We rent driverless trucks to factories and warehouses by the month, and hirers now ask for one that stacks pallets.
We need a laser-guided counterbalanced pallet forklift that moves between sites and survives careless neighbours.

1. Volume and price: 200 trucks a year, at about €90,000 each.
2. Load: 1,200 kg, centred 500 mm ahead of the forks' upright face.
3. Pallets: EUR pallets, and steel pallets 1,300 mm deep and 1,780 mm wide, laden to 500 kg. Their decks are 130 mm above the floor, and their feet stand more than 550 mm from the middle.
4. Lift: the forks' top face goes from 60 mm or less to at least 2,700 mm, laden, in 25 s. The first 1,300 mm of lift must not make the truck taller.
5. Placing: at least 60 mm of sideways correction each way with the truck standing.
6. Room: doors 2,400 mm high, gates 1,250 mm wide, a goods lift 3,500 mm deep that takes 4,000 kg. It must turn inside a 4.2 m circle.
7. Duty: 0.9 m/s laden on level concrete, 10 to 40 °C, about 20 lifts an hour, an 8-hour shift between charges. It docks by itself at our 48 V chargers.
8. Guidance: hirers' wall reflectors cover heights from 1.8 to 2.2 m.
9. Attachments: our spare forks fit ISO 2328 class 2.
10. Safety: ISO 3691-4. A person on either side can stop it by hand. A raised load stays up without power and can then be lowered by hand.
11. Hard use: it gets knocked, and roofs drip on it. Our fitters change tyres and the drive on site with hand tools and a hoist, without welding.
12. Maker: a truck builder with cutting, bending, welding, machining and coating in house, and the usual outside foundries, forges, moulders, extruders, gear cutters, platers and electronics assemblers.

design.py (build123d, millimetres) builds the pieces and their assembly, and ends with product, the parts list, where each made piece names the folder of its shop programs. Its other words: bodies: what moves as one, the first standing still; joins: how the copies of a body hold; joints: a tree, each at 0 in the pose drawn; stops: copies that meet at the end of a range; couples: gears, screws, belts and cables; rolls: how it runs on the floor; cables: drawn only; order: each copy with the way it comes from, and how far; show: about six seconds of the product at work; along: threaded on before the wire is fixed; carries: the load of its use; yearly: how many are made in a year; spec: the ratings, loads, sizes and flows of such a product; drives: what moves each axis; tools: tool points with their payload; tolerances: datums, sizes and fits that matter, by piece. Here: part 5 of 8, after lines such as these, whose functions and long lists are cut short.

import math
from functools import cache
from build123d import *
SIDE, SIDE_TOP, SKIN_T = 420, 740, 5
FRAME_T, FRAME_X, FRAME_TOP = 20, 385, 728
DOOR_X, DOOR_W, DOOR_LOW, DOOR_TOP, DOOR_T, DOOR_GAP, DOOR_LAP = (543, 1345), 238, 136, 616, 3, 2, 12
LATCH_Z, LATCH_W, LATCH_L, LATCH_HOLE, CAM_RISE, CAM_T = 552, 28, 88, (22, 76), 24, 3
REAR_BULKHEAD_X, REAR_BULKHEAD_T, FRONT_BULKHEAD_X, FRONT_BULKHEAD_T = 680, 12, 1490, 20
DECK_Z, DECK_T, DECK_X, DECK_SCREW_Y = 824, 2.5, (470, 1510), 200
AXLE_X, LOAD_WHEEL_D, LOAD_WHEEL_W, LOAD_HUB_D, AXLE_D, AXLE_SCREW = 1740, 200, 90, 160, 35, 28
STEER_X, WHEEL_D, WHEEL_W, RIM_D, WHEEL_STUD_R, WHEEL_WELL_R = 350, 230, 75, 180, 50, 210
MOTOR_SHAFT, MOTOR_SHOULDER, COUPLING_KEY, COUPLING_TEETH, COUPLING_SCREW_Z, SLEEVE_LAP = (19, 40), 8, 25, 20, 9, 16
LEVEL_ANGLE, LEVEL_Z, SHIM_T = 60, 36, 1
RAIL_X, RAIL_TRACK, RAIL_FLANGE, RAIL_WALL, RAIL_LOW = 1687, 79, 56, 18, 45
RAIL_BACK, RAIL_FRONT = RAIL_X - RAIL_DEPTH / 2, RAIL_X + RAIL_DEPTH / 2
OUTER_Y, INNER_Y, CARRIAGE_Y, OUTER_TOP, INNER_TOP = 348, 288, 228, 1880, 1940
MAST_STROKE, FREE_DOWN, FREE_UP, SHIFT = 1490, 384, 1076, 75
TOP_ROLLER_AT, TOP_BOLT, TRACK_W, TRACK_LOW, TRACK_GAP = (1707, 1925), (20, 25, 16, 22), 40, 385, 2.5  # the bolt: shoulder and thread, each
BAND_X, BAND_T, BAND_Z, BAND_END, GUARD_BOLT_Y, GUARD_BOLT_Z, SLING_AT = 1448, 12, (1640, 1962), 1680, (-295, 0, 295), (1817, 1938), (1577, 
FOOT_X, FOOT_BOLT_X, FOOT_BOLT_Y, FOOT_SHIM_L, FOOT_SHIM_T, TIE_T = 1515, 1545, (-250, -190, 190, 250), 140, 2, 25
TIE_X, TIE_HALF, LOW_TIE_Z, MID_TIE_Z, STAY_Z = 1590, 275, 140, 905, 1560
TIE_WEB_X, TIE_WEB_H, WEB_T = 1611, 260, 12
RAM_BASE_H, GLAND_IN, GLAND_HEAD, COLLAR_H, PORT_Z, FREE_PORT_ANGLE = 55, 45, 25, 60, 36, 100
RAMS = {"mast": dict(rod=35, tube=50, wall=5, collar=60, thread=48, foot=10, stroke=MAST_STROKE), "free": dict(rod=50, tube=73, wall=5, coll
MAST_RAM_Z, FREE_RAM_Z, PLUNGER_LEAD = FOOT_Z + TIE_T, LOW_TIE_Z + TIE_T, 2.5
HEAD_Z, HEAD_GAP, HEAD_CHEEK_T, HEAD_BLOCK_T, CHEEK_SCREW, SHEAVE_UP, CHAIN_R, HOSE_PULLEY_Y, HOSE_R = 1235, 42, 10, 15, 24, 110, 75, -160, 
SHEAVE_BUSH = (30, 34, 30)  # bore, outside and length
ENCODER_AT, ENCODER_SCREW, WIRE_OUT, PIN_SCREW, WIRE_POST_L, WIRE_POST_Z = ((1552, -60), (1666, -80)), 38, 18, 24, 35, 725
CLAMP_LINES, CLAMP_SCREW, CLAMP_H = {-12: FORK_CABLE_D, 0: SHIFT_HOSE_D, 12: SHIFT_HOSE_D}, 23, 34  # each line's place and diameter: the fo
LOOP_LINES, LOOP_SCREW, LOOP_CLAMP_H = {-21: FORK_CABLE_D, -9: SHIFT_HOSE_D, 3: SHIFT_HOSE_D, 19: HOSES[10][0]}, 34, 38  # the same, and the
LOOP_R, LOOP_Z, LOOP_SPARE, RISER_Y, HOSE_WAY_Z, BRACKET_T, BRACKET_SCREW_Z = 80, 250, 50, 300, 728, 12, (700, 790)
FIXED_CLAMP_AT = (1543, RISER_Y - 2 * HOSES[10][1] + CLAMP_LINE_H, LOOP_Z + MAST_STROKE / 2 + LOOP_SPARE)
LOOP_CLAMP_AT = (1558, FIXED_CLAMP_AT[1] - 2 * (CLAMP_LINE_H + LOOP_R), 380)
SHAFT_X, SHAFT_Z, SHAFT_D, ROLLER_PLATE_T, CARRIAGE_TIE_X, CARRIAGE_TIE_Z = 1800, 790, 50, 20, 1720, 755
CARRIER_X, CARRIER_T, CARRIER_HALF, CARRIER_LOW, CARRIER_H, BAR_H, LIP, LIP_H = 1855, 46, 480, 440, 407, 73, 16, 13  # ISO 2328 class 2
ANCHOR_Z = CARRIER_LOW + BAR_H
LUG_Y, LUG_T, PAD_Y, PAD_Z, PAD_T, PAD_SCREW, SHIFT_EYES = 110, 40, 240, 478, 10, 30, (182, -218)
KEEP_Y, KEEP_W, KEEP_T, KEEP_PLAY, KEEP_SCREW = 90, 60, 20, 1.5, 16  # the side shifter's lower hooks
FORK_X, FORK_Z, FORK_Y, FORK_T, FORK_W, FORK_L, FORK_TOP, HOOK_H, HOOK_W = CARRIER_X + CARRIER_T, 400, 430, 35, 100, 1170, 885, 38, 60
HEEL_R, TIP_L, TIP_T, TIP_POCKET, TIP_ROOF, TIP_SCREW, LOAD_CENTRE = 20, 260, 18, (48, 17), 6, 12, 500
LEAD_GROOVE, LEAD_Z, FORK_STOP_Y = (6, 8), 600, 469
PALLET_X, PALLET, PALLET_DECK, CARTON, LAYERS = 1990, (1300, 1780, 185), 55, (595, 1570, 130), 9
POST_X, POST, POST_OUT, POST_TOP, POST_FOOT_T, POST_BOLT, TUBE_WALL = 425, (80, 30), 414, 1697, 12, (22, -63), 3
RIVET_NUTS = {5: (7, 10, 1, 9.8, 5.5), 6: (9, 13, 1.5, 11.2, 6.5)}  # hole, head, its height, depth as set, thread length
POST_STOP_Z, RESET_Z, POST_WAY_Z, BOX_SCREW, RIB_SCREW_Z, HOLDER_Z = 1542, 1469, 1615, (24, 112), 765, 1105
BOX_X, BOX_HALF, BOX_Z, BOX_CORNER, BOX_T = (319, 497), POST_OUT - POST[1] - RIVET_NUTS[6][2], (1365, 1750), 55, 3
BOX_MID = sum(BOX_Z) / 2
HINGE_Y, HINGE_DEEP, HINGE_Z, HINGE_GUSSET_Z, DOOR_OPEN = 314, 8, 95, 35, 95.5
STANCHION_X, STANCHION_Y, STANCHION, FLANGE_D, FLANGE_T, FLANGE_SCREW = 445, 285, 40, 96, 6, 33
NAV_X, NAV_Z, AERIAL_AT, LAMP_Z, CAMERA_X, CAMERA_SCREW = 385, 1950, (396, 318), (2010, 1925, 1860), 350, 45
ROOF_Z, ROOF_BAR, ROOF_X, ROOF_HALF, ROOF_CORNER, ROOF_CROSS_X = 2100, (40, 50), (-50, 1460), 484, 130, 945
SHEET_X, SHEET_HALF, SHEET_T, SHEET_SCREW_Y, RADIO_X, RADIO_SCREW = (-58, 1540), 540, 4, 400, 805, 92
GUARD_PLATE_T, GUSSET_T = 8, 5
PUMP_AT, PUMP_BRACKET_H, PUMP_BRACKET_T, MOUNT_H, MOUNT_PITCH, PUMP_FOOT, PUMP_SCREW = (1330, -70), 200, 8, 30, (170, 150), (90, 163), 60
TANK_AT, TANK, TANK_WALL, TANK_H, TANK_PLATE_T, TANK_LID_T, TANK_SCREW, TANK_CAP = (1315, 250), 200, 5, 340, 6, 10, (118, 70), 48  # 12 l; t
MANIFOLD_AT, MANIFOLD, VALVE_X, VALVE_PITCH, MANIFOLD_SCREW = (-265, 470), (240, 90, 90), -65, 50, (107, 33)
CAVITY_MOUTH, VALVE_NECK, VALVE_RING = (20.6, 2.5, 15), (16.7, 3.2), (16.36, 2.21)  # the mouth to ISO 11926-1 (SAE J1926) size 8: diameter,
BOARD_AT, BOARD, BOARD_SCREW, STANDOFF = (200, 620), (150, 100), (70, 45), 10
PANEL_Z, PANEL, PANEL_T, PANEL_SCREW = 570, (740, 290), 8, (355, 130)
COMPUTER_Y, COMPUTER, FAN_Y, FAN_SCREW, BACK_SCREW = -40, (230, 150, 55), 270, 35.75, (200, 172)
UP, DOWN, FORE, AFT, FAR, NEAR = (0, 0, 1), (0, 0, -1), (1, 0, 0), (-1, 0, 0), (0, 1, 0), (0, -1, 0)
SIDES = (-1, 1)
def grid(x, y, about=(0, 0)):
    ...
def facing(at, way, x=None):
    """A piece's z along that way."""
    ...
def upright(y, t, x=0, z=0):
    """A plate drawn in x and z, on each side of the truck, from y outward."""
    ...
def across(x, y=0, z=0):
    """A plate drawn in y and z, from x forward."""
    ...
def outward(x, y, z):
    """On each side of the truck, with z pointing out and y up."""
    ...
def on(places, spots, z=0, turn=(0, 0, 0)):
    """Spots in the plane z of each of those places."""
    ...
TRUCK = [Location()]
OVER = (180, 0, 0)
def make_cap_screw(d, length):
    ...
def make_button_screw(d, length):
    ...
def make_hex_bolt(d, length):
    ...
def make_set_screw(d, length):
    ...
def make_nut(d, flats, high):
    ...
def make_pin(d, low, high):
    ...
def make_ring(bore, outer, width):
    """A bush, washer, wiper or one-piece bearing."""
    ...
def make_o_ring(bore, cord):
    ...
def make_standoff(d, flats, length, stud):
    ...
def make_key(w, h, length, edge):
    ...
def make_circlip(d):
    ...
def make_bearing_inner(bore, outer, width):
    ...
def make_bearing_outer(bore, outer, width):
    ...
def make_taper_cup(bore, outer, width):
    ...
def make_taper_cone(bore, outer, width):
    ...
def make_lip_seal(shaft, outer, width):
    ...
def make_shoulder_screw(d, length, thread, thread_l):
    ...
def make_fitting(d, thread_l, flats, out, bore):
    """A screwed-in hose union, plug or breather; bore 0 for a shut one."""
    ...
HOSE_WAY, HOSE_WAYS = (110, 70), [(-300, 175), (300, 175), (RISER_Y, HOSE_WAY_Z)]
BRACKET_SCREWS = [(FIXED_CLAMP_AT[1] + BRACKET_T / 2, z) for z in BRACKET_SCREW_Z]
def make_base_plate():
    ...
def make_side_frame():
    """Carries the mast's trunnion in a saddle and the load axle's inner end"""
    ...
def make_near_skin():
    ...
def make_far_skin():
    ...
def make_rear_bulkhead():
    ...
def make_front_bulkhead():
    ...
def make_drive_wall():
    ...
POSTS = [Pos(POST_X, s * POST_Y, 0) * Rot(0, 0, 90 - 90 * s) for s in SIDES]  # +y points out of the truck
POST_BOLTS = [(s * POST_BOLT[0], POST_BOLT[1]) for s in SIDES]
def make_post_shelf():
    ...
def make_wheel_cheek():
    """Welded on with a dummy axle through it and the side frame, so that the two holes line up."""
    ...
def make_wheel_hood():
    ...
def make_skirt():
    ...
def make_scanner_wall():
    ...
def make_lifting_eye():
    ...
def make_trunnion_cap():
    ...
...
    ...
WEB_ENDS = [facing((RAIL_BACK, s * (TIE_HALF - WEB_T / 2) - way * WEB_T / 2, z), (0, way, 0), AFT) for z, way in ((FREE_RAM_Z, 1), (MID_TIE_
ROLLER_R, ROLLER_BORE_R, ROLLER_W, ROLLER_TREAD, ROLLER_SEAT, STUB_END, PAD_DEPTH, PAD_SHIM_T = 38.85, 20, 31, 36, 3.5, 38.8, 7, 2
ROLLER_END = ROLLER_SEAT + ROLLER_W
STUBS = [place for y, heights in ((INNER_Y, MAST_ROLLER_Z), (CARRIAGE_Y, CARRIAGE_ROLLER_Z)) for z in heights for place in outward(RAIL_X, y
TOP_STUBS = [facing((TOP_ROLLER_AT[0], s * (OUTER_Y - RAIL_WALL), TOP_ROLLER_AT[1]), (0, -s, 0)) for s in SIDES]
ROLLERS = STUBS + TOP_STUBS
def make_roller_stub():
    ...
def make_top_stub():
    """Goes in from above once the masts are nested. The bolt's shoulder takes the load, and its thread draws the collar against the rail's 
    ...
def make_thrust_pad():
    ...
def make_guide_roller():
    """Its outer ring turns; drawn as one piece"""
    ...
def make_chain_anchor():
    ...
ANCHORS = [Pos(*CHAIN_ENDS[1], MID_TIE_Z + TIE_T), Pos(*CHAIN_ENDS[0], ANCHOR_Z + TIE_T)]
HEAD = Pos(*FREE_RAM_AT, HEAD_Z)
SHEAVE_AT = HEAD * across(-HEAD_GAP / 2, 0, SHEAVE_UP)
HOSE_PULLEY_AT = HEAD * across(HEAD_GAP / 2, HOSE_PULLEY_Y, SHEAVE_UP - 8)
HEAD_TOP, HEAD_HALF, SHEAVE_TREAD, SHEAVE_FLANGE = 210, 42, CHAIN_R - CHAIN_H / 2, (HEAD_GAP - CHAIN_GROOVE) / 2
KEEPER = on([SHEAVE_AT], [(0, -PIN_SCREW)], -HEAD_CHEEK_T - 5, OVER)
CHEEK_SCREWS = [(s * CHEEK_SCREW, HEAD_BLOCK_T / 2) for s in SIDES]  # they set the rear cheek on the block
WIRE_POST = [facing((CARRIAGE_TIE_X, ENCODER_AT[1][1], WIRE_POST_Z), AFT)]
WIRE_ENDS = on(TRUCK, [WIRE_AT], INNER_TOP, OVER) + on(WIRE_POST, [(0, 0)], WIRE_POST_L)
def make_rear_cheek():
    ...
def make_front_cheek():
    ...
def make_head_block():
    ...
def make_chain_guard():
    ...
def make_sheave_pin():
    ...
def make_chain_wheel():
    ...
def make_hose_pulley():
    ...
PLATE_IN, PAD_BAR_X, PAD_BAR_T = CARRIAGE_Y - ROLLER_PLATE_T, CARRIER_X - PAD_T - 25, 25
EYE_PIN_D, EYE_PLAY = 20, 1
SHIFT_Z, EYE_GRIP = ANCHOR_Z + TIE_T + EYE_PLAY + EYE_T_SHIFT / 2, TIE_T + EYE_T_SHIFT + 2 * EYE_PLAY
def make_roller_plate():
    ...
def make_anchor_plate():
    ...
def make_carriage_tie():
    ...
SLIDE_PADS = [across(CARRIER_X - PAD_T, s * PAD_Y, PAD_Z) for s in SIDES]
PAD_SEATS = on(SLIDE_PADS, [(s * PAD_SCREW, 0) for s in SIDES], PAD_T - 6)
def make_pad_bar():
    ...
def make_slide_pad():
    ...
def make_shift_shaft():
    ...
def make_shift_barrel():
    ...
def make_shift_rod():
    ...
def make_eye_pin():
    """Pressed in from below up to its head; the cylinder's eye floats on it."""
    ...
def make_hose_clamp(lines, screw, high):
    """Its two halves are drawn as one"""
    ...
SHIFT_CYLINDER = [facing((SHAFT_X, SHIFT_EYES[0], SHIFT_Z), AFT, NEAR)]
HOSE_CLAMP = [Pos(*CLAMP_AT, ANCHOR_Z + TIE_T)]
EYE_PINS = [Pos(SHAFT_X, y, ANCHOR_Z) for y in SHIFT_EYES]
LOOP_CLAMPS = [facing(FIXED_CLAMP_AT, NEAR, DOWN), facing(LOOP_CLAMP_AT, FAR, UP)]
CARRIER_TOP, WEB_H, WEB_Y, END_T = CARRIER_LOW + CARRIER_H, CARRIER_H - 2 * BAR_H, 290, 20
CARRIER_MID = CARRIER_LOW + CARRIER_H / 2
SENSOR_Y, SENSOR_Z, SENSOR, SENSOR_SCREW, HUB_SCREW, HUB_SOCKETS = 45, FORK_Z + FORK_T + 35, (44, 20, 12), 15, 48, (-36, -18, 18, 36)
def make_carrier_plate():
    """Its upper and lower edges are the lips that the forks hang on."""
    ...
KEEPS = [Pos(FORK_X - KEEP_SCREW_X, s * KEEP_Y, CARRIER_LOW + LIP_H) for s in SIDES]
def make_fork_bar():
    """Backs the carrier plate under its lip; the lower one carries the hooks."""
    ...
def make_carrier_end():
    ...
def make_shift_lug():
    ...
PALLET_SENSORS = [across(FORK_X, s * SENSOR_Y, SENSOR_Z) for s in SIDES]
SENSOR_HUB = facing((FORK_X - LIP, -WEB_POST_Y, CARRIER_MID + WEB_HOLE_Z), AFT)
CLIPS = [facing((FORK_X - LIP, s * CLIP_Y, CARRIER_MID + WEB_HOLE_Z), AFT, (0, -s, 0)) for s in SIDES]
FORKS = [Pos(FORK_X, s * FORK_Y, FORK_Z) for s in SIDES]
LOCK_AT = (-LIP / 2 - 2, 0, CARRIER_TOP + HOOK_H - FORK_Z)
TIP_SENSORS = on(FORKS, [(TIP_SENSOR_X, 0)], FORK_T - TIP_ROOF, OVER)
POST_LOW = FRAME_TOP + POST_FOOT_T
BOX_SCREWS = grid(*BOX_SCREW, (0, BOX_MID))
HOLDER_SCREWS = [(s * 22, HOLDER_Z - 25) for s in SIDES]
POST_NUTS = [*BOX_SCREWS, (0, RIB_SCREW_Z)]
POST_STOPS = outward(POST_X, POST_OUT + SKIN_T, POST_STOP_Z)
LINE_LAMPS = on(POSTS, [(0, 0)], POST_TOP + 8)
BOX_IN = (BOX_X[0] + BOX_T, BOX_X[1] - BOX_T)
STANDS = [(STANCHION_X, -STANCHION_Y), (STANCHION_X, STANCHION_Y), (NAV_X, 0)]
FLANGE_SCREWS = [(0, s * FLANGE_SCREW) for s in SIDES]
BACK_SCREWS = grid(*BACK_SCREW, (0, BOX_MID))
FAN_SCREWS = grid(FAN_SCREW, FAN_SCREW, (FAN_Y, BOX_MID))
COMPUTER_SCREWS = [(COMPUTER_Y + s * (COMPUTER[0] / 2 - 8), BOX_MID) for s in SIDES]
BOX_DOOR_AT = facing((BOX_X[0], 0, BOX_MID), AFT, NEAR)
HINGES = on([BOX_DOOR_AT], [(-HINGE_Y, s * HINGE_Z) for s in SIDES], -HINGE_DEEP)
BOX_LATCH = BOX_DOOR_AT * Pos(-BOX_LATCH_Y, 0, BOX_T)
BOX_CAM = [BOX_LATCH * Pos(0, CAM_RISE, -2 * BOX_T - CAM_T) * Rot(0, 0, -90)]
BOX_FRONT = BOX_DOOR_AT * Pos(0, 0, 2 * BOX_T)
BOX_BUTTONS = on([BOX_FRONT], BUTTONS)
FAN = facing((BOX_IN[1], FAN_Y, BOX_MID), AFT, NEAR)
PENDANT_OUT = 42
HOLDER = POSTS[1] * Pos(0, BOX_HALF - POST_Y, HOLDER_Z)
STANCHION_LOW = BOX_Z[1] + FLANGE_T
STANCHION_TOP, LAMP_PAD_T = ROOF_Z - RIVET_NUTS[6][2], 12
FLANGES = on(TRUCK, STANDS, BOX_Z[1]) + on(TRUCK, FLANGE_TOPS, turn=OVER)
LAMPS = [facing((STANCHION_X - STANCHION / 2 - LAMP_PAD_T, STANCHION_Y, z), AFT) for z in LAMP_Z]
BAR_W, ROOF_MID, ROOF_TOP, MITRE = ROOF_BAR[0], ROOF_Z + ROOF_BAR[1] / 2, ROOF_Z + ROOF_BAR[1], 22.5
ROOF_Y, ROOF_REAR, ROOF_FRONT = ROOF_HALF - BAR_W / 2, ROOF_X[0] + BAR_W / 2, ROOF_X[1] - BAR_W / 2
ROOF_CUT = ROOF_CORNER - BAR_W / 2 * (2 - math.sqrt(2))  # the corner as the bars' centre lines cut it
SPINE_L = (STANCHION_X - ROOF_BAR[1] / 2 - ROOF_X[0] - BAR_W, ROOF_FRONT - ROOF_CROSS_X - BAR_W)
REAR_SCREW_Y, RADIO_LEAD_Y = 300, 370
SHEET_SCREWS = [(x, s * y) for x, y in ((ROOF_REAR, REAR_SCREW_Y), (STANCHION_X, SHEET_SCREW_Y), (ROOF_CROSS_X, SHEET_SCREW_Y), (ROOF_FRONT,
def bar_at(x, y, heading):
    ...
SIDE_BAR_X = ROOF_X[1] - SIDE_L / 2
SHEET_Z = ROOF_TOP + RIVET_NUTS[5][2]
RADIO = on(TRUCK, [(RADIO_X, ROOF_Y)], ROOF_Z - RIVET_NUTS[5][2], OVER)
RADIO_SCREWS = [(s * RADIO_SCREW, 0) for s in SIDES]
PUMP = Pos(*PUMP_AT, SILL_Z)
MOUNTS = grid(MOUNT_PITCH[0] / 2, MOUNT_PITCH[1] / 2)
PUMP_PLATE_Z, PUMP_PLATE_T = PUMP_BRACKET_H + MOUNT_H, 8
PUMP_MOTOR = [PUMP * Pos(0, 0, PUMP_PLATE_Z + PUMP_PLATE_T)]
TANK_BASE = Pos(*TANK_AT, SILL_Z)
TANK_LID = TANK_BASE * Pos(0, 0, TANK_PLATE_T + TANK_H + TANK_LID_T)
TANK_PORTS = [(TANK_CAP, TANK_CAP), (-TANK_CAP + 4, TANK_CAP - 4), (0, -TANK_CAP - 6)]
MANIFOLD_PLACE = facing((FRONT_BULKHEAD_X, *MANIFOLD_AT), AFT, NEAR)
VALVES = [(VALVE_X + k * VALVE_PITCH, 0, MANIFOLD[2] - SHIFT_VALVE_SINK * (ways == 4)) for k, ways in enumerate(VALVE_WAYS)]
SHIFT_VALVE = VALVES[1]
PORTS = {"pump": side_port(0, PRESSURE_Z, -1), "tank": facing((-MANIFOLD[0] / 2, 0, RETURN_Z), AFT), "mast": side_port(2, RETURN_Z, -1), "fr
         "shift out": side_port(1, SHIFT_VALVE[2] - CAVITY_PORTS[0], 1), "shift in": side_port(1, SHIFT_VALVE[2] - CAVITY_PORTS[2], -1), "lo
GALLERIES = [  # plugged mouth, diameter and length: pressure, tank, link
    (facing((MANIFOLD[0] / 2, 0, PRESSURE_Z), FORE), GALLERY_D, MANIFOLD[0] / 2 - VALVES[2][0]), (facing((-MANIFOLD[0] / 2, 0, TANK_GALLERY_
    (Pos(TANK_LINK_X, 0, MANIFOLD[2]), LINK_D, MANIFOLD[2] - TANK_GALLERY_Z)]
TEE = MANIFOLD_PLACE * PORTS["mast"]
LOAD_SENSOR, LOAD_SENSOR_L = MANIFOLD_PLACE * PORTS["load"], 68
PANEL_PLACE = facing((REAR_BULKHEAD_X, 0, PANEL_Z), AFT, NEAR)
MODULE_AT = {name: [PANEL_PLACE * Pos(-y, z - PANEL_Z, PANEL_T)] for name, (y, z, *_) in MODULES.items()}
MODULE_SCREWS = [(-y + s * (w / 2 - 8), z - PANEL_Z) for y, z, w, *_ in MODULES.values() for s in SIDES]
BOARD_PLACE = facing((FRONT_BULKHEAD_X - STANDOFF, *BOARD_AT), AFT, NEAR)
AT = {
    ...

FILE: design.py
    "Tie web": [facing((TIE_WEB_X + WEB_T, 0, FREE_RAM_Z), AFT, NEAR), facing((TIE_WEB_X, 0, MID_TIE_Z), FORE, NEAR)],
    "Web end": WEB_ENDS,
    "Tie gusset": [across(RAIL_BACK - 12, -TIE_HALF, MID_TIE_Z + TIE_T), facing((RAIL_BACK, TIE_HALF, MID_TIE_Z + TIE_T), AFT, NEAR)],
    "Mast bridge": [Pos(0, 0, INNER_TOP)],
    "Clamp lug": [facing(LOOP_CLAMP_AT, NEAR)],
    "Hose bracket": [facing((0, FIXED_CLAMP_AT[1] + BRACKET_T, 0), NEAR)],
    "Hose bracket screw": on([across(FRONT_BULKHEAD_X)], BRACKET_SCREWS, 0, OVER),
    "Bridge screw": on(MAST_RAMS, [(0, 0)], INNER_TOP + TIE_T - MAST_RAM_Z),
    "Free ram base": FREE_RAM,
    "Free ram tube": on(FREE_RAM, [(0, 0)], RAM_BASE_H - SPIGOT),
    "Free ram collar": on(FREE_RAM, [(0, 0)], collar_top("free") - COLLAR_H),
    "Free ram gland": on(FREE_RAM, [(0, 0)], collar_top("free")),
    "Free rod seal": on(FREE_RAM, [(0, 0)], collar_top("free") + SEAL_GROOVE[1] - SEAL_W),
    "Free rod wiper": on(FREE_RAM, [(0, 0)], collar_top("free") + GLAND_HEAD - SEAL_W),
    "Free ram screw": on(FREE_RAM, [(0, 0)], -TIE_T, OVER),
    "Free burst valve": [ram * facing((RAMS["free"]["tube"] / 2, 0, PORT_Z), FORE) for ram in FREE_RAM],
    "Free plunger": on(FREE_RAM, [(0, 0)], PLUNGER_LOW["free"]),
    "Free ram piston": on(FREE_RAM, [(0, 0)], PLUNGER_LOW["free"] - RAMS["free"]["foot"]),
    "Free stop screw": on(FREE_RAM, [(0, 0)], PLUNGER_LOW["free"] - RAMS["free"]["foot"] - 1.5, OVER),
    "Piston seal": on(FREE_RAM, [(0, 0)], PLUNGER_LOW["free"] - RAMS["free"]["foot"] + PISTON_GROOVE[1] + 0.1),
    "Piston screw seal": on(FREE_RAM, [(0, 0)], PLUNGER_LOW["free"] - RAMS["free"]["foot"], OVER),
    "Roller stub": STUBS,
    "Top stub": TOP_STUBS,
    "Top stub bolt": on(TOP_STUBS, [(0, 0)], -RAIL_WALL, OVER),
    "Guide roller": on(ROLLERS, [(0, 0)], ROLLER_SEAT),
    "Roller circlip": on(ROLLERS, [(0, 0)], ROLLER_END + 0.05),
    "Pad shim": on(ROLLERS, [(0, 0)], STUB_END - PAD_DEPTH),
    "Thrust pad": on(ROLLERS, [(0, 0)], STUB_END - PAD_DEPTH + PAD_SHIM_T),
    "Chain anchor": ANCHORS,
    "Anchor nut": on(ANCHORS, [(0, 0)], -TIE_T, OVER),
    "Anchor lock nut": ANCHORS,
    "Rear cheek": [HEAD * across(-HEAD_GAP / 2 - HEAD_CHEEK_T)],
    "Front cheek": [HEAD * across(HEAD_GAP / 2)],
    "Head block": [HEAD],
    "Chain guard": [HEAD * Pos(0, 0, HEAD_TOP - HEAD_CHEEK_T - 2)],
    "Head screw": [HEAD * Pos(0, 0, HEAD_BLOCK_T)],
    "Cheek screw": on([HEAD * across(-HEAD_GAP / 2 - HEAD_CHEEK_T)], CHEEK_SCREWS, 0, OVER),
    "Sheave pin": [SHEAVE_AT * Pos(0, 0, -HEAD_CHEEK_T)],
    "Keeper screw": KEEPER,
    "Pulley nut": [HOSE_PULLEY_AT * Pos(0, 0, HEAD_CHEEK_T)],
    "Wire post": WIRE_POST,
    "Wire washer": WIRE_ENDS,
    "Wire screw": on(WIRE_ENDS, [(0, 0)], 1.6),
    "Pulley screw": [HOSE_PULLEY_AT * Pos(0, 0, -40) * Rot(*OVER)],
    "Pulley washer": [HOSE_PULLEY_AT * Pos(0, 0, -40)],
    "Chain wheel": [SHEAVE_AT],
    "Chain wheel bush": [SHEAVE_AT * Pos(0, 0, (HEAD_GAP - SHEAVE_BUSH[2]) / 2)],
    "Hose pulley": [HOSE_PULLEY_AT],
    "Roller plate": upright(PLATE_IN, ROLLER_PLATE_T),
    "Anchor plate": [Pos(0, 0, ANCHOR_Z)],
    "Carriage tie": [across(CARRIAGE_TIE_X, 0, z) for z in (CARRIAGE_TIE_Z, ANCHOR_Z - 40)],
    "Pad bar": [across(PAD_BAR_X, 0, PAD_Z)],
    "Slide pad": SLIDE_PADS,
    "Pad washer": PAD_SEATS,
    "Pad screw": on(PAD_SEATS, [(0, 0)], 1.6),
    "Shift shaft": [facing((SHAFT_X, 0, SHAFT_Z), FAR)],
    "Shaft washer": outward(SHAFT_X, CARRIAGE_Y, SHAFT_Z),
    "Shaft screw": outward(SHAFT_X, CARRIAGE_Y + 5, SHAFT_Z),
    "Shift barrel": SHIFT_CYLINDER,
    "Hose clamp": HOSE_CLAMP,
    "Clamp screw": on(HOSE_CLAMP, [(0, s * CLAMP_SCREW) for s in SIDES], CLAMP_H),
    "Loop clamp": LOOP_CLAMPS,
    "Loop clamp screw": on(LOOP_CLAMPS, [(0, s * LOOP_SCREW) for s in SIDES], LOOP_CLAMP_H),
    "Eye shim": on(EYE_PINS[:1], [(0, 0)], TIE_T),
    "Eye pin": EYE_PINS,
    "Eye circlip": on(EYE_PINS, [(0, 0)], EYE_GRIP + 0.05),
    "Shift rod": on(SHIFT_CYLINDER, [(SHIFT, 0)]),
    "Fork bar": [Pos(FORK_X, 0, CARRIER_TOP), Pos(FORK_X, 0, CARRIER_LOW) * Rot(*OVER)],
    "Carrier end": upright(CARRIER_HALF - 8 - END_T, END_T, CARRIER_X, ANCHOR_Z),
    "Carrier plate": [across(FORK_X - LIP, 0, CARRIER_MID)],
    "Shift lug": upright(LUG_Y - LUG_T / 2, LUG_T, SHAFT_X, SHAFT_Z),
    "Shift bush": outward(SHAFT_X, LUG_Y - LUG_T / 2, SHAFT_Z),
    "Rod lug": [Pos(SHAFT_X, SHIFT_EYES[1], ANCHOR_Z)],
    "Carrier hook": KEEPS,
    "Carrier hook screw": on(KEEPS, [(0, s * KEEP_SCREW) for s in SIDES], -KEEP_T, OVER),
    "Pallet sensor": PALLET_SENSORS,
    "Pallet sensor screw": on(PALLET_SENSORS, [(s * SENSOR_SCREW, 0) for s in SIDES], SENSOR[2] - 4.5),
    "Sensor guard": [across(FORK_X, 0, SENSOR_Z)],
    "Sensor hub": [SENSOR_HUB],
    "Sensor hub screw": on([SENSOR_HUB], [(0, s * HUB_SCREW) for s in SIDES], 20),
    "Cable clip": CLIPS,
    "Clip screw": on(CLIPS, [(0, 0)], 2),
    "Fork blade": FORKS,
    "Fork lock screw": on(FORKS, [LOCK_AT]),
    "Fork stop screw": [Pos(FORK_X - LIP / 2, s * FORK_STOP_Y, CARRIER_TOP) for s in SIDES],
    "Tip sensor": TIP_SENSORS,
    "Tip sensor screw": on(TIP_SENSORS, [(s * TIP_SCREW, 0) for s in SIDES], 6),
    "Pallet": [Pos(PALLET_X, 0, FORK_Z + FORK_T)],
    "Cartons": [Pos(PALLET_X + 10, 0, FORK_Z + FORK_T + PALLET_DECK)],
    "Post": on(POSTS, [(0, 0)], POST_LOW),
    "Post foot": on(POSTS, [(0, 0)], FRAME_TOP),
    "Post cap": on(POSTS, [(0, 0)], POST_TOP),
    "Post plate": outward(POST_X, POST_OUT, 0),
    "Post rivet nut": [post * facing((x, -POST[1] / 2, z), NEAR) for post in POSTS for x, z in POST_NUTS + HOLDER_SCREWS],
    "Post bolt": on(POSTS, POST_BOLTS, POST_LOW),
    "Stop button": POST_STOPS + DECK_STOPS,
    "Stop collar": POST_STOPS + DECK_STOPS,
    "Stop nut": on(POST_STOPS, [(0, 0)], -SKIN_T - TUBE_WALL, OVER) + on(DECK_STOPS, [(0, 0)], -DECK_T, OVER),
    "Reset button": outward(POST_X, POST_OUT + SKIN_T, RESET_Z),
    "Line lamp": LINE_LAMPS,
    "Line lamp lens": LINE_LAMPS,
    "Box shell": TRUCK,
    "Box floor": TRUCK,
    "Box face": [across(BOX_X[0])],
    "Box rib": [across(STANCHION_X + STANCHION / 2 - TUBE_WALL)],
    "Hinge gusset": [Pos(BOX_IN[0], BOX_HALF - BOX_T, BOX_MID + s * HINGE_Z + k * HINGE_GUSSET_Z - SKIN_T / 2) for s in SIDES for k in SIDES],
    "Box tab": [across(BOX_IN[1] - SKIN_T, y, z) * Rot(0, 0, 180 * (z < BOX_MID)) for y, z in BACK_SCREWS],
    "Box screw": [facing((POST_X + x, s * (BOX_HALF - BOX_T), z), (0, -s, 0)) for s in SIDES for x, z in BOX_SCREWS],
    "Box back": [across(BOX_IN[1])],
    "Back screw": on([across(BOX_X[1])], BACK_SCREWS),
    "Hinge leaf": HINGES,
    "Box handle": [BOX_LATCH * Pos(0, CAM_RISE, 0)],
    "Box cam": BOX_CAM,
    "Box cam washer": on(BOX_CAM, [(0, 0)], 0, OVER),
    "Box cam screw": on(BOX_CAM, [(0, 0)], -1.6, OVER),
    "Box door": [BOX_DOOR_AT],
    "Box panel": [BOX_DOOR_AT * Pos(0, 0, BOX_T)],
    "Hinge neck": HINGES,
    "Box latch": [BOX_LATCH],
    "Screen case": [BOX_FRONT],
    "Screen glass": [BOX_FRONT],
    "Selector": BOX_BUTTONS[::3],
    "Blue button": [BOX_BUTTONS[1]],
    "Amber button": [BOX_BUTTONS[2]],
    "Red button": [BOX_BUTTONS[4]],
    "Green button": [BOX_BUTTONS[5]],
    "Button nut": on(BOX_BUTTONS, [(0, 0)], -2 * BOX_T, OVER),
    "Navigation computer": [facing((BOX_IN[1], COMPUTER_Y, BOX_MID), AFT, NEAR)],
    "Computer screw": on([across(BOX_X[1])], COMPUTER_SCREWS),
    "Computer nut": on([across(BOX_IN[1] - 5)], COMPUTER_SCREWS, 0, OVER),
    "Fan": [FAN],
    "Fan screw": on([across(BOX_X[1])], FAN_SCREWS),
    "Fan nut": on([FAN], grid(FAN_SCREW, FAN_SCREW), 25),
    "Camera": [Pos(CAMERA_X, 0, BOX_Z[0])],
    "Camera screw": [Pos(CAMERA_X, s * CAMERA_SCREW, BOX_Z[0] + BOX_T) for s in SIDES],
    "Pendant holder": [HOLDER],
    "Holder screw": [HOLDER * facing((x, -BOX_T, z - HOLDER_Z), NEAR) for x, z in HOLDER_SCREWS],
    "Pendant head": [HOLDER * Pos(0, -PENDANT_OUT, 0)],
    "Pendant grip": [HOLDER * Pos(0, -PENDANT_OUT, 0)],
    "Near stanchion": on(TRUCK, STANDS[:1], STANCHION_LOW),
    "Far stanchion": on(TRUCK, STANDS[1:2], STANCHION_LOW),
    "Lamp pad": [across(STANCHION_X - STANCHION / 2 - LAMP_PAD_T, STANCHION_Y)],
    "Laser pedestal": on(TRUCK, STANDS[2:], STANCHION_LOW),
    "Stanchion flange": FLANGES,
    "Stanchion bush": on(TRUCK, STANDS[1:], BOX_Z[1] - BOX_T, OVER),
    "Stanchion screw": on(FLANGES[:5], FLANGE_SCREWS, FLANGE_T),
    "Stanchion nut": on(FLANGES[:3], FLANGE_SCREWS, -BOX_T, OVER),
    "Laser screw": on(FLANGES[5:], FLANGE_SCREWS, FLANGE_T),
    "Laser base": [Pos(NAV_X, 0, NAV_Z)],
    "Laser head": [Pos(NAV_X, 0, NAV_Z)],
    "Spot lamp": LAMPS[:1],
    "Spot lamp lens": LAMPS[:1],
    "Beacon": LAMPS[1:2],
    "Lamp nut": LINE_LAMPS + LAMPS,
    "Horn": LAMPS[2:],
    "Aerial": [Pos(*AERIAL_AT, BOX_Z[1])],
    "Aerial nut": on(TRUCK, [AERIAL_AT], BOX_Z[1] - BOX_T, OVER),
    "Near roof bar": [bar_at(SIDE_BAR_X, -ROOF_Y, 0)],
    "Far roof bar": [bar_at(SIDE_BAR_X, ROOF_Y, 0)],
    "Corner roof bar": [bar_at(ROOF_REAR + ROOF_CUT / 2, s * (ROOF_Y - ROOF_CUT / 2), -90 - 45 * s) for s in SIDES],
    "Rear roof bar": [bar_at(ROOF_REAR, 0, -90)],
    "Bearer bar": [bar_at(STANCHION_X, 0, 90)],
    "Cross bar": [bar_at(x, 0, 90) for x in (ROOF_CROSS_X, ROOF_FRONT)],
    "Short spine": [bar_at(ROOF_X[0] + BAR_W + SPINE_L[0] / 2, 0, 0)],
    "Long spine": [bar_at(ROOF_CROSS_X + s * (BAR_W + SPINE_L[1]) / 2, 0, 0) for s in SIDES],
    "Guard plate": [across(BAND_X - GUARD_PLATE_T)],
    "Guard gusset": upright(ROOF_HALF - GUSSET_T, GUSSET_T),
    "Guard bolt": [facing((BAND_X - GUARD_PLATE_T, y, z), AFT) for y, z in GUARD_BOLTS],
    "Roof rivet nut": on(TRUCK, SHEET_SCREWS, ROOF_TOP) + on(RADIO, RADIO_SCREWS, -RIVET_NUTS[5][2]),
    "Bearer rivet nut": on(FLANGES[3:5], FLANGE_SCREWS, -RIVET_NUTS[6][2]),

    "Roof sheet": [Pos(0, 0, SHEET_Z)],
    "Roof washer": on(TRUCK, SHEET_SCREWS, SHEET_Z + SHEET_T),
    "Roof screw": on(TRUCK, SHEET_SCREWS, SHEET_Z + SHEET_T + 1.2),
    "Radio lead bush": on(TRUCK, [(STANCHION_X, RADIO_LEAD_Y)], ROOF_Z, OVER),
    "Radio": RADIO,
    "Radio screw": on(RADIO, RADIO_SCREWS, 3),
    "Pump bracket": [PUMP],
    "Bracket screw": on([PUMP], grid(*PUMP_FOOT), PUMP_BRACKET_T),
    "Rubber mount": on([PUMP], MOUNTS, PUMP_BRACKET_H),
    "Pump plate": [PUMP * Pos(0, 0, PUMP_PLATE_Z)],
    "Mount nut": on(PUMP_MOTOR, MOUNTS),
    "Pump motor": PUMP_MOTOR,
    "Pump screw": on(PUMP_MOTOR, grid(PUMP_SCREW, PUMP_SCREW), 12),
    "Tank tube": [TANK_BASE * Pos(0, 0, TANK_PLATE_T)],
    "Tank floor": [TANK_BASE],
    "Tank lid": [TANK_LID * Pos(0, 0, -TANK_LID_T)],
    "Tank screw": on([TANK_BASE], grid(*TANK_SCREW), TANK_PLATE_T),
    "Filler cap": on([TANK_LID], TANK_PORTS[:1]),
    "Return filter": on([TANK_LID], TANK_PORTS[1:2]),
    "Suction pipe": on([TANK_LID], TANK_PORTS[2:]),
    "Manifold": [MANIFOLD_PLACE],
    "Manifold screw": on([MANIFOLD_PLACE], grid(*MANIFOLD_SCREW), MANIFOLD[2]),
    "Lowering valve": on([MANIFOLD_PLACE], VALVES[:1]),
    "Mast tee": [TEE],
    "Lift valve": on([MANIFOLD_PLACE], VALVES[2:]),
    "Shift valve": on([MANIFOLD_PLACE], [SHIFT_VALVE]),
    "Valve O-ring": on([MANIFOLD_PLACE], [(x, y, z - VALVE_RING[1] / 2) for x, y, z in VALVES]),
    "Load sensor": [LOAD_SENSOR],
    "Hose union": [MANIFOLD_PLACE * port for name, port in PORTS.items() if name not in ("mast", "load")],
    "Gallery plug": [MANIFOLD_PLACE * mouth for mouth, *_ in GALLERIES],
    "Power panel": [PANEL_PLACE],
    "Panel screw": on([PANEL_PLACE], grid(*PANEL_SCREW), PANEL_T),
    "Traction controller": MODULE_AT["Traction controller"],
    "Pump controller": MODULE_AT["Pump controller"],
    "Steering drive": MODULE_AT["Steering drive"],
    "Converter": MODULE_AT["Converter"],
    "Contactor": MODULE_AT["Contactor"],
    "Main fuse": MODULE_AT["Main fuse"],
    "Branch fuses": MODULE_AT["Branch fuses"],
    "Safety controller": MODULE_AT["Safety controller"],
    "Module screw": on([PANEL_PLACE], MODULE_SCREWS, PANEL_T + 5),
    "Valve board": [BOARD_PLACE],
    "Board standoff": on([BOARD_PLACE], grid(*BOARD_SCREW), -STANDOFF),
    "Board screw": on([BOARD_PLACE], grid(*BOARD_SCREW), 1.6),
}

if __name__ == "__main__":
    assembly = Compound(children=[
        *[place * make_base_plate() for place in AT["Base plate"]],  # Base plate
        *[place * make_side_frame() for place in AT["Side frame"]],  # Side frame
        *[place * make_near_skin() for place in AT["Near skin"]],  # Near skin
        *[place * make_far_skin() for place in AT["Far skin"]],  # Far skin
        *[place * make_rear_bulkhead() for place in AT["Rear bulkhead"]],  # Rear bulkhead
        *[place * make_front_bulkhead() for place in AT["Front bulkhead"]],  # Front bulkhead
        *[place * make_drive_wall() for place in AT["Drive wall"]],  # Drive wall
        *[place * make_post_shelf() for place in AT["Post shelf"]],  # Post shelf
        *[place * make_wheel_cheek() for place in AT["Wheel cheek"]],  # Wheel cheek
        *[place * make_wheel_hood() for place in AT["Wheel hood"]],  # Wheel hood
        *[place * make_skirt() for place in AT["Skirt"]],  # Skirt
        *[place * make_scanner_wall() for place in AT["Scanner wall"]],  # Scanner wall
        *[place * make_scanner_guard() for place in AT["Scanner guard"]],  # Scanner guard
        *[place * make_lifting_eye() for place in AT["Lifting eye"]],  # Lifting eye
        *[place * make_trunnion_cap() for place in AT["Trunnion cap"]],  # Trunnion cap
        *[place * make_cap_screw(10, 60) for place in AT["Cap bolt"]],  # Cap bolt
        *[place * make_bumper() for place in AT["Bumper"]],  # Bumper
        *[place * make_cap_screw(5, 16) for place in AT["Bumper screw"]],  # Bumper screw
        *[place * make_counterweight_slab() for place in AT["Counterweight slab"]],  # Counterweight slab
        *[place * make_tail_weight() for place in AT["Tail weight"]],  # Tail weight
        *[place * make_side_weight() for place in AT["Side weight"]],  # Side weight
        *[place * make_hex_bolt(16, 50) for place in AT["Weight bolt"]],  # Weight bolt
        *[place * make_battery_tray() for place in AT["Battery tray"]],  # Battery tray
        *[place * make_battery() for place in AT["Battery"]],  # Battery
        *[place * make_battery_plug() for place in AT["Battery plug"]],  # Battery plug
        *[place * make_cap_screw(16, 90) for place in AT["Counterweight bolt"]],  # Counterweight bolt
        *[place * make_load_axle() for place in AT["Load axle"]],  # Load axle
        *[place * make_button_screw(6, 16) for place in AT["Axle screw"]],  # Axle screw
        *[place * make_axle_spacer() for place in AT["Axle spacer"]],  # Axle spacer
        *[place * make_ring(13, 48, 5) for place in AT["Axle washer"]],  # Axle washer
        *[place * make_hex_bolt(12, 30) for place in AT["Axle end screw"]],  # Axle end screw
        *[place * make_axle_tube() for place in AT["Axle tube"]],  # Axle tube
        *[place * make_bearing_inner(*LOAD_BEARING) for place in AT["Load bearing inner"]],  # Load bearing inner
        *[place * make_bearing_outer(*LOAD_BEARING) for place in AT["Load bearing outer"]],  # Load bearing outer
        *[place * make_load_hub() for place in AT["Load hub"]],  # Load hub
        *[place * make_tyre(LOAD_HUB_D, LOAD_WHEEL_D, LOAD_WHEEL_W) for place in AT["Load tyre"]],  # Load tyre
        *[place * make_rear_cover() for place in AT["Rear cover"]],  # Rear cover
        *[place * make_ring(6.4, 12, 1.6) for place in AT["Cover washer"]],  # Cover washer
        *[place * make_button_screw(6, 12) for place in AT["Cover screw"]],  # Cover screw
        *[place * make_light_strip(-1) for place in AT["Near light strip"]],  # Near light strip
        *[place * make_light_strip(1) for place in AT["Far light strip"]],  # Far light strip
        *[place * make_switch_bracket() for place in AT["Switch bracket"]],  # Switch bracket
        *[place * make_cap_screw(8, 16) for place in AT["Switch bracket screw"]],  # Switch bracket screw
        *[place * make_disconnect() for place in AT["Disconnect switch"]],  # Disconnect switch
        *[place * make_disconnect_stem() for place in AT["Disconnect stem"]],  # Disconnect stem
        *[place * make_nut(22, 27, 6) for place in AT["Disconnect nut"]],  # Disconnect nut
        *[place * make_disconnect_knob() for place in AT["Disconnect knob"]],  # Disconnect knob
        *[place * make_deck_lid() for place in AT["Deck lid"]],  # Deck lid
        *[place * make_button_screw(6, 12) for place in AT["Deck screw"]],  # Deck screw
        *[place * make_deck_handle() for place in AT["Deck handle"]],  # Deck handle
        *[place * make_pendant_socket() for place in AT["Pendant socket"]],  # Pendant socket
        *[place * make_nut(16, 19, 3) for place in AT["Socket nut"]],  # Socket nut
        *[place * make_cable_bush(16, 16, SKIN_T) for place in AT["Scanner lead bush"]],  # Scanner lead bush
        *[place * make_cable_bush(*HOSE_WAY, FRONT_BULKHEAD_T) for place in AT["Hose way bush"]],  # Hose way bush
        *[place * make_deck_bridge() for place in AT["Deck bridge"]],  # Deck bridge
        *[place * make_deck_rib() for place in AT["Deck rib"]],  # Deck rib
        *[place * make_cap_screw(6, 16) for place in AT["Rib screw"]],  # Rib screw
        *[place * make_cover_tab() for place in AT["Cover tab"]],  # Cover tab
        *[place * make_cover_hook() for place in AT["Cover hook"]],  # Cover hook
        *[place * make_hook_keeper() for place in AT["Hook keeper"]],  # Hook keeper
        *[place * make_door() for place in AT["Door"]],  # Door
        *[place * make_door_hook() for place in AT["Door hook"]],  # Door hook
        *[place * make_door_seal() for place in AT["Door seal"]],  # Door seal
        *[place * make_latch() for place in AT["Door latch"]],  # Door latch
        *[place * make_latch_handle(DOOR_T + DOOR_BACK) for place in AT["Door handle"]],  # Door handle
        *[place * make_latch_cam() for place in AT["Latch cam"]],  # Latch cam
        *[place * make_ring(6.4, 12, 1.6) for place in AT["Cam washer"]],  # Cam washer
        *[place * make_hex_bolt(6, 12) for place in AT["Cam screw"]],  # Cam screw
        *[place * make_button_screw(5, 12) for place in AT["Tether screw"]],  # Tether screw
        *[place * make_charging_plate() for place in AT["Charging plate"]],  # Charging plate
        *[place * make_button_screw(5, 12) for place in AT["Charging plate screw"]],  # Charging plate screw
        *[place * make_scanner_hood() for place in AT["Scanner hood"]],  # Scanner hood
        *[place * make_cap_screw(5, 8) for place in AT["Hood screw"]],  # Hood screw
        *[place * make_scanner_body() for place in AT["Scanner body"]],  # Scanner body
        *[place * make_scanner_window() for place in AT["Scanner window"]],  # Scanner window
        *[place * make_scanner_display() for place in AT["Scanner display"]],  # Scanner display
        *[place * make_cap_screw(4, 8) for place in AT["Scanner screw"]],  # Scanner screw
        *[place * make_button_screw(4, 10) for place in AT["Hood cheek screw"]],  # Hood cheek screw
        *[place * make_drive_plate() for place in AT["Drive plate"]],  # Drive plate
        *[place * make_cap_screw(12, 45) for place in AT["Drive bolt"]],  # Drive bolt
        *[place * make_cap_screw(8, 40) for place in AT["Slewing inner screw"]],  # Slewing inner screw
        *[place * make_slewing_adapter() for place in AT["Slewing adapter"]],  # Slewing adapter
        *[place * make_slewing_inner() for place in AT["Slewing inner ring"]],  # Slewing inner ring
        *[place * make_motor_frame() for place in AT["Traction motor frame"]],  # Traction motor frame
        *[place * make_motor_shield() for place in AT["Traction motor shield"]],  # Traction motor shield
        *[place * make_cap_screw(10, 30) for place in AT["Motor screw"]],  # Motor screw
        *[place * make_brake_body() for place in AT["Brake body"]],  # Brake body
        *[place * make_cap_screw(6, 60) for place in AT["Brake screw"]],  # Brake screw
        *[place * make_motor_encoder() for place in AT["Motor encoder"]],  # Motor encoder
        *[place * make_cap_screw(4, 10) for place in AT["Encoder screw"]],  # Encoder screw
        *[place * make_steering_reducer() for place in AT["Steering reducer"]],  # Steering reducer
        *[place * make_steering_servo() for place in AT["Steering servo"]],  # Steering servo
        *[place * make_cap_screw(6, 20) for place in AT["Reducer screw"]],  # Reducer screw
        *[place * make_proximity_switch() for place in AT["Zero switch"]],  # Zero switch
        *[place * make_nut(12, 17, 4) for place in AT["Zero switch nut"]],  # Zero switch nut
        *[place * make_steering_shaft() for place in AT["Steering shaft"]],  # Steering shaft
        *[place * make_steering_pinion() for place in AT["Steering pinion"]],  # Steering pinion
        *[place * make_ring(8.4, 30, 3) for place in AT["Pinion washer"]],  # Pinion washer
        *[place * make_hex_bolt(8, 20) for place in AT["Pinion screw"]],  # Pinion screw
        *[place * make_slewing_outer() for place in AT["Slewing outer ring"]],  # Slewing outer ring
        *[place * make_cap_screw(8, 55) for place in AT["Slewing outer screw"]],  # Slewing outer screw
        *[place * make_ring_gear() for place in AT["Ring gear"]],  # Ring gear
        *[place * make_gearbox_lid() for place in AT["Gearbox lid"]],  # Gearbox lid
        *[place * make_cap_screw(8, 30) for place in AT["Lid screw"]],  # Lid screw
        *[place * make_pin(8, 0, 24) for place in AT["Lid dowel"]],  # Lid dowel
        *[place * make_pin(8, 0, 24) for place in AT["Ring dowel"]],  # Ring dowel
        *[place * make_pin(6, 0, 16) for place in AT["Zero pin"]],  # Zero pin
        *[place * make_fitting(10, 8, 14, 16, 3) for place in AT["Breather"]],  # Breather
        *[place * make_lip_seal(30, 47, 7) for place in AT["Pinion seal"]],  # Pinion seal
        *[place * make_spur_case() for place in AT["Spur case"]],  # Spur case
        *[place * make_taper_plug(10) for place in AT["Level plug"]],  # Level plug
        *[place * make_cap_screw(12, 30) for place in AT["Tower screw"]],  # Tower screw
        *[place * make_bevel_case() for place in AT["Bevel case"]],  # Bevel case
        *[place * make_case_cover() for place in AT["Case cover"]],  # Case cover
        *[place * make_ring(50, 61.9, SHIM_T) for place in AT["Cup shim"]],  # Cup shim
        *[place * make_ring(63, 79.8, SHIM_T) for place in AT["Crown shim"]],  # Crown shim
        *[place * make_o_ring(137, 2) for place in AT["Cover O-ring"]],  # Cover O-ring
        *[place * make_cap_screw(8, 25) for place in AT["Case screw"]],  # Case screw
        *[place * make_fitting(10, 8, 14, 6, 0) for place in AT["Drain plug"]],  # Drain plug
        *[place * make_lip_seal(40, 62, 7) for place in AT["Wheel seal"]],  # Wheel seal
        *[place * make_taper_cup(*OUTER_TAPER) for place in AT["Wheel side cup"]],  # Wheel side cup
        *[place * make_taper_cup(*INNER_TAPER) for place in AT["Cover side cup"]],  # Cover side cup
        *[place * make_bearing_outer(*PINION_BEARING) for place in AT["Pinion bearing outer"]],  # Pinion bearing outer
        *[place * make_bearing_outer(*TAIL_BEARING) for place in AT["Pinion tail bearing outer"]],  # Pinion tail bearing outer
        *[place * make_taper_cup(*BEVEL_BEARING) for place in AT["Bevel bearing outer"]],  # Bevel bearing outer
        *[place * make_ring(BEVEL_WAY, 51.9, SHIM_T) for place in AT["Pinion shim"]],  # Pinion shim
        *[place * make_cup_spacer() for place in AT["Cup spacer"]],  # Cup spacer
        *[place * make_drive_pinion() for place in AT["Drive pinion"]],  # Drive pinion
        *[place * make_key(6, 6, COUPLING_KEY, 0.3) for place in AT["Pinion key"]],  # Pinion key
        *[place * make_coupling_hub() for place in AT["Coupling hub"]],  # Coupling hub
        *[place * make_coupling_sleeve() for place in AT["Coupling sleeve"]],  # Coupling sleeve
        *[place * make_set_screw(5, 6) for place in AT["Coupling screw"]],  # Coupling screw
        *[place * make_bearing_inner(*PINION_BEARING) for place in AT["Pinion bearing inner"]],  # Pinion bearing inner
        *[place * make_bearing_inner(*TAIL_BEARING) for place in AT["Pinion tail bearing inner"]],  # Pinion tail bearing inner
        *[place * make_motor_rotor() for place in AT["Traction motor rotor"]],  # Traction motor rotor
        *[place * make_brake_disc() for place in AT["Brake disc"]],  # Brake disc
        *[place * make_bevel_pinion() for place in AT["Bevel pinion"]],  # Bevel pinion
        *[place * make_taper_cone(*BEVEL_BEARING) for place in AT["Bevel bearing inner"]],  # Bevel bearing inner
        *[place * make_bevel_spacer() for place in AT["Bevel spacer"]],  # Bevel spacer
        *[place * make_key(6, 6, 32, 0.3) for place in AT["Gear key"]],  # Gear key
        *[place * make_spur_gear() for place in AT["Spur gear"]],  # Spur gear
        *[place * make_nut(20, 30, 10) for place in AT["Gear nut"]],  # Gear nut
        *[place * make_wheel_shaft() for place in AT["Wheel shaft"]],  # Wheel shaft
        *[place * make_crown_wheel() for place in AT["Crown wheel"]],  # Crown wheel
        *[place * make_key(10, 8, WHEEL_KEYS[0][0], 0.5) for place in AT["Flange key"]],  # Flange key
        *[place * make_key(10, 8, WHEEL_KEYS[1][0], 0.5) for place in AT["Crown key"]],  # Crown key
        *[place * make_taper_cone(*OUTER_TAPER) for place in AT["Wheel side cone"]],  # Wheel side cone
        *[place * make_taper_cone(*INNER_TAPER) for place in AT["Cover side cone"]],  # Cover side cone
        *[place * make_wheel_flange() for place in AT["Wheel flange"]],  # Wheel flange
        *[place * make_ring(13, 48, 5) for place in AT["Flange washer"]],  # Flange washer
        *[place * make_hex_bolt(12, 30) for place in AT["Flange screw"]],  # Flange screw
        *[place * make_pin(12, -40, 0) for place in AT["Wheel stud"]],  # Wheel stud
        *[place * make_nut(12, 18, 10.8) for place in AT["Wheel nut"]],  # Wheel nut
        *[place * make_drive_rim() for place in AT["Drive rim"]],  # Drive rim
        *[place * make_tyre(RIM_D, WHEEL_D, WHEEL_W) for place in AT["Drive tyre"]],  # Drive tyre
        *[place * make_outer_rail() for place in AT["Outer rail"]],  # Outer rail
        *[place * make_rail_head() for place in AT["Rail head"]],  # Rail head
        *[place * make_mast_band() for place in AT["Mast band"]],  # Mast band
        *[place * make_fitting(12, 10, 17, 5, 0) for place in AT["Sling plug"]],  # Sling plug
        *[place * make_mast_foot() for place in AT["Mast foot"]],  # Mast foot
        *[place * make_foot_shim() for place in AT["Foot shim"]],  # Foot shim
        *[place * make_ring(17, 30, 3) for place in AT["Foot washer"]],  # Foot washer
        *[place * make_cap_screw(16, 50) for place in AT["Foot bolt"]],  # Foot bolt
        *[place * make_trunnion_lug() for place in AT["Trunnion lug"]],  # Trunnion lug
        *[place * make_trunnion() for place in AT["Trunnion"]],  # Trunnion
        *[place * make_ram_stay() for place in AT["Ram stay"]],  # Ram stay
        *[place * make_ram_base("mast") for place in AT["Mast ram base"]],  # Mast ram base
        *[place * make_ram_tube("mast") for place in AT["Mast ram tube"]],  # Mast ram tube
        *[place * make_ram_collar("mast") for place in AT["Mast ram collar"]],  # Mast ram collar
        *[place * make_ram_gland("mast") for place in AT["Mast ram gland"]],  # Mast ram gland
        *[place * make_rod_seal(35) for place in AT["Mast rod seal"]],  # Mast rod seal
        *[place * make_ring(35, 45, SEAL_W) for place in AT["Mast rod wiper"]],  # Mast rod wiper
        *[place * make_cap_screw(10, 35) for place in AT["Mast ram screw"]],  # Mast ram screw
        *[place * make_fitting(14, 10, 19, 20, 7) for place in AT["Mast burst valve"]],  # Mast burst valve
        *[place * make_plunger("mast") for place in AT["Mast plunger"]],  # Mast plunger
        *[place * make_plunger_stop() for place in AT["Mast plunger stop"]],  # Mast plunger stop
        *[place * make_cap_screw(10, 25) for place in AT["Mast stop screw"]],  # Mast stop screw
        *[place * make_o_ring(49, 2) for place in AT["Gland O-ring"]],  # Gland O-ring
        *[place * make_taper_plug(8) for place in AT["Bleed plug"]],  # Bleed plug
        *[place * make_wire_encoder() for place in AT["Height encoder"]],  # Height encoder
        *[place * make_cap_screw(5, 12) for place in AT["Height encoder screw"]],  # Height encoder screw
        *[place * make_inner_rail() for place in AT["Inner rail"]],  # Inner rail
        *[place * make_track_bar() for place in AT["Track bar"]],  # Track bar
        *[place * make_low_tie() for place in AT["Low tie"]],  # Low tie
        *[place * make_mid_tie() for place in AT["Mid tie"]],  # Mid tie
        *[place * make_tie_web() for place in AT["Tie web"]],  # Tie web
        *[place * make_web_end() for place in AT["Web end"]],  # Web end
        *[place * make_tie_gusset() for place in AT["Tie gusset"]],  # Tie gusset
        *[place * make_mast_bridge() for place in AT["Mast bridge"]],  # Mast bridge
        *[place * make_clamp_lug() for place in AT["Clamp lug"]],  # Clamp lug
        *[place * make_hose_bracket() for place in AT["Hose bracket"]],  # Hose bracket
        *[place * make_cap_screw(6, 30) for place in AT["Hose bracket screw"]],  # Hose bracket screw
        *[place * make_cap_screw(12, 45) for place in AT["Bridge screw"]],  # Bridge screw
        *[place * make_ram_base("free") for place in AT["Free ram base"]],  # Free ram base
        *[place * make_ram_tube("free") for place in AT["Free ram tube"]],  # Free ram tube
        *[place * make_ram_collar("free") for place in AT["Free ram collar"]],  # Free ram collar
        *[place * make_ram_gland("free") for place in AT["Free ram gland"]],  # Free ram gland
        *[place * make_rod_seal(50) for place in AT["Free rod seal"]],  # Free rod seal
        *[place * make_ring(50, 60, SEAL_W) for place in AT["Free rod wiper"]],  # Free rod wiper
        *[place * make_cap_screw(10, 35) for place in AT["Free ram screw"]],  # Free ram screw
        *[place * make_fitting(14, 10, 19, 20, 7) for place in AT["Free burst valve"]],  # Free burst valve
        *[place * make_plunger("free") for place in AT["Free plunger"]],  # Free plunger
        *[place * make_ram_piston() for place in AT["Free ram piston"]],  # Free ram piston
        *[place * make_cap_screw(10, 30) for place in AT["Free stop screw"]],  # Free stop screw
        *[place * make_ring(52, 64.6, 4) for place in AT["Piston seal"]],  # Piston seal
        *[place * make_ring(10.2, 15.9, 1.5) for place in AT["Piston screw seal"]],  # Piston screw seal
        *[place * make_roller_stub() for place in AT["Roller stub"]],  # Roller stub
        *[place * make_top_stub() for place in AT["Top stub"]],  # Top stub
        *[place * make_shoulder_screw(*TOP_BOLT) for place in AT["Top stub bolt"]],  # Top stub bolt
        *[place * make_guide_roller() for place in AT["Guide roller"]],  # Guide roller
        *[place * make_circlip(2 * ROLLER_BORE_R) for place in AT["Roller circlip"]],  # Roller circlip
        *[place * make_ring(10, 23.6, PAD_SHIM_T) for place in AT["Pad shim"]],  # Pad shim
        *[place * make_thrust_pad() for place in AT["Thrust pad"]],  # Thrust pad
        *[place * make_chain_anchor() for place in AT["Chain anchor"]],  # Chain anchor
        *[place * make_nut(16, 24, 14.8) for place in AT["Anchor nut"]],  # Anchor nut
        *[place * make_nut(16, 24, 14.8) for place in AT["Anchor lock nut"]],  # Anchor lock nut
        *[place * make_rear_cheek() for place in AT["Rear cheek"]],  # Rear cheek
        *[place * make_front_cheek() for place in AT["Front cheek"]],  # Front cheek
        *[place * make_head_block() for place in AT["Head block"]],  # Head block
        *[place * make_chain_guard() for place in AT["Chain guard"]],  # Chain guard
        *[place * make_cap_screw(12, 35) for place in AT["Head screw"]],  # Head screw
        *[place * make_button_screw(6, 20) for place in AT["Cheek screw"]],  # Cheek screw
        *[place * make_sheave_pin() for place in AT["Sheave pin"]],  # Sheave pin
        *[place * make_cap_screw(6, 12) for place in AT["Keeper screw"]],  # Keeper screw
        *[place * make_nut(12, 18, 6) for place in AT["Pulley nut"]],  # Pulley nut
        *[place * make_standoff(6, 10, WIRE_POST_L, 12) for place in AT["Wire post"]],  # Wire post
        *[place * make_ring(6.4, 12, 1.6) for place in AT["Wire washer"]],  # Wire washer
        *[place * make_button_screw(6, 12) for place in AT["Wire screw"]],  # Wire screw
        *[place * make_shoulder_screw(16, 40, 12, 16) for place in AT["Pulley screw"]],  # Pulley screw
        *[place * make_ring(17, 50, 3) for place in AT["Pulley washer"]],  # Pulley washer
        *[place * make_chain_wheel() for place in AT["Chain wheel"]],  # Chain wheel
        *[place * make_ring(*SHEAVE_BUSH) for place in AT["Chain wheel bush"]],  # Chain wheel bush
        *[place * make_hose_pulley() for place in AT["Hose pulley"]],  # Hose pulley
        *[place * make_roller_plate() for place in AT["Roller plate"]],  # Roller plate
        *[place * make_anchor_plate() for place in AT["Anchor plate"]],  # Anchor plate
        *[place * make_carriage_tie() for place in AT["Carriage tie"]],  # Carriage tie
        *[place * make_pad_bar() for place in AT["Pad bar"]],  # Pad bar
        *[place * make_slide_pad() for place in AT["Slide pad"]],  # Slide pad
        *[place * make_ring(6.4, 12, 1.6) for place in AT["Pad washer"]],  # Pad washer
        *[place * make_button_screw(6, 16) for place in AT["Pad screw"]],  # Pad screw
        *[place * make_shift_shaft() for place in AT["Shift shaft"]],  # Shift shaft
        *[place * make_ring(13, 64, 5) for place in AT["Shaft washer"]],  # Shaft washer
        *[place * make_hex_bolt(12, 25) for place in AT["Shaft screw"]],  # Shaft screw
        *[place * make_shift_barrel() for place in AT["Shift barrel"]],  # Shift barrel
        *[place * make_hose_clamp(CLAMP_LINES, CLAMP_SCREW, CLAMP_H) for place in AT["Hose clamp"]],  # Hose clamp
        *[place * make_cap_screw(6, 50) for place in AT["Clamp screw"]],  # Clamp screw
        *[place * make_hose_clamp(LOOP_LINES, LOOP_SCREW, LOOP_CLAMP_H) for place in AT["Loop clamp"]],  # Loop clamp
        *[place * make_cap_screw(6, 50) for place in AT["Loop clamp screw"]],  # Loop clamp screw
        *[place * make_ring(20.1, 28, EYE_PLAY) for place in AT["Eye shim"]],  # Eye shim
        *[place * make_eye_pin() for place in AT["Eye pin"]],  # Eye pin
        *[place * make_circlip(EYE_PIN_D) for place in AT["Eye circlip"]],  # Eye circlip
        *[place * make_shift_rod() for place in AT["Shift rod"]],  # Shift rod
        *[place * make_fork_bar() for place in AT["Fork bar"]],  # Fork bar
        *[place * make_carrier_end() for place in AT["Carrier end"]],  # Carrier end
        *[place * make_carrier_plate() for place in AT["Carrier plate"]],  # Carrier plate
        *[place * make_shift_lug() for place in AT["Shift lug"]],  # Shift lug
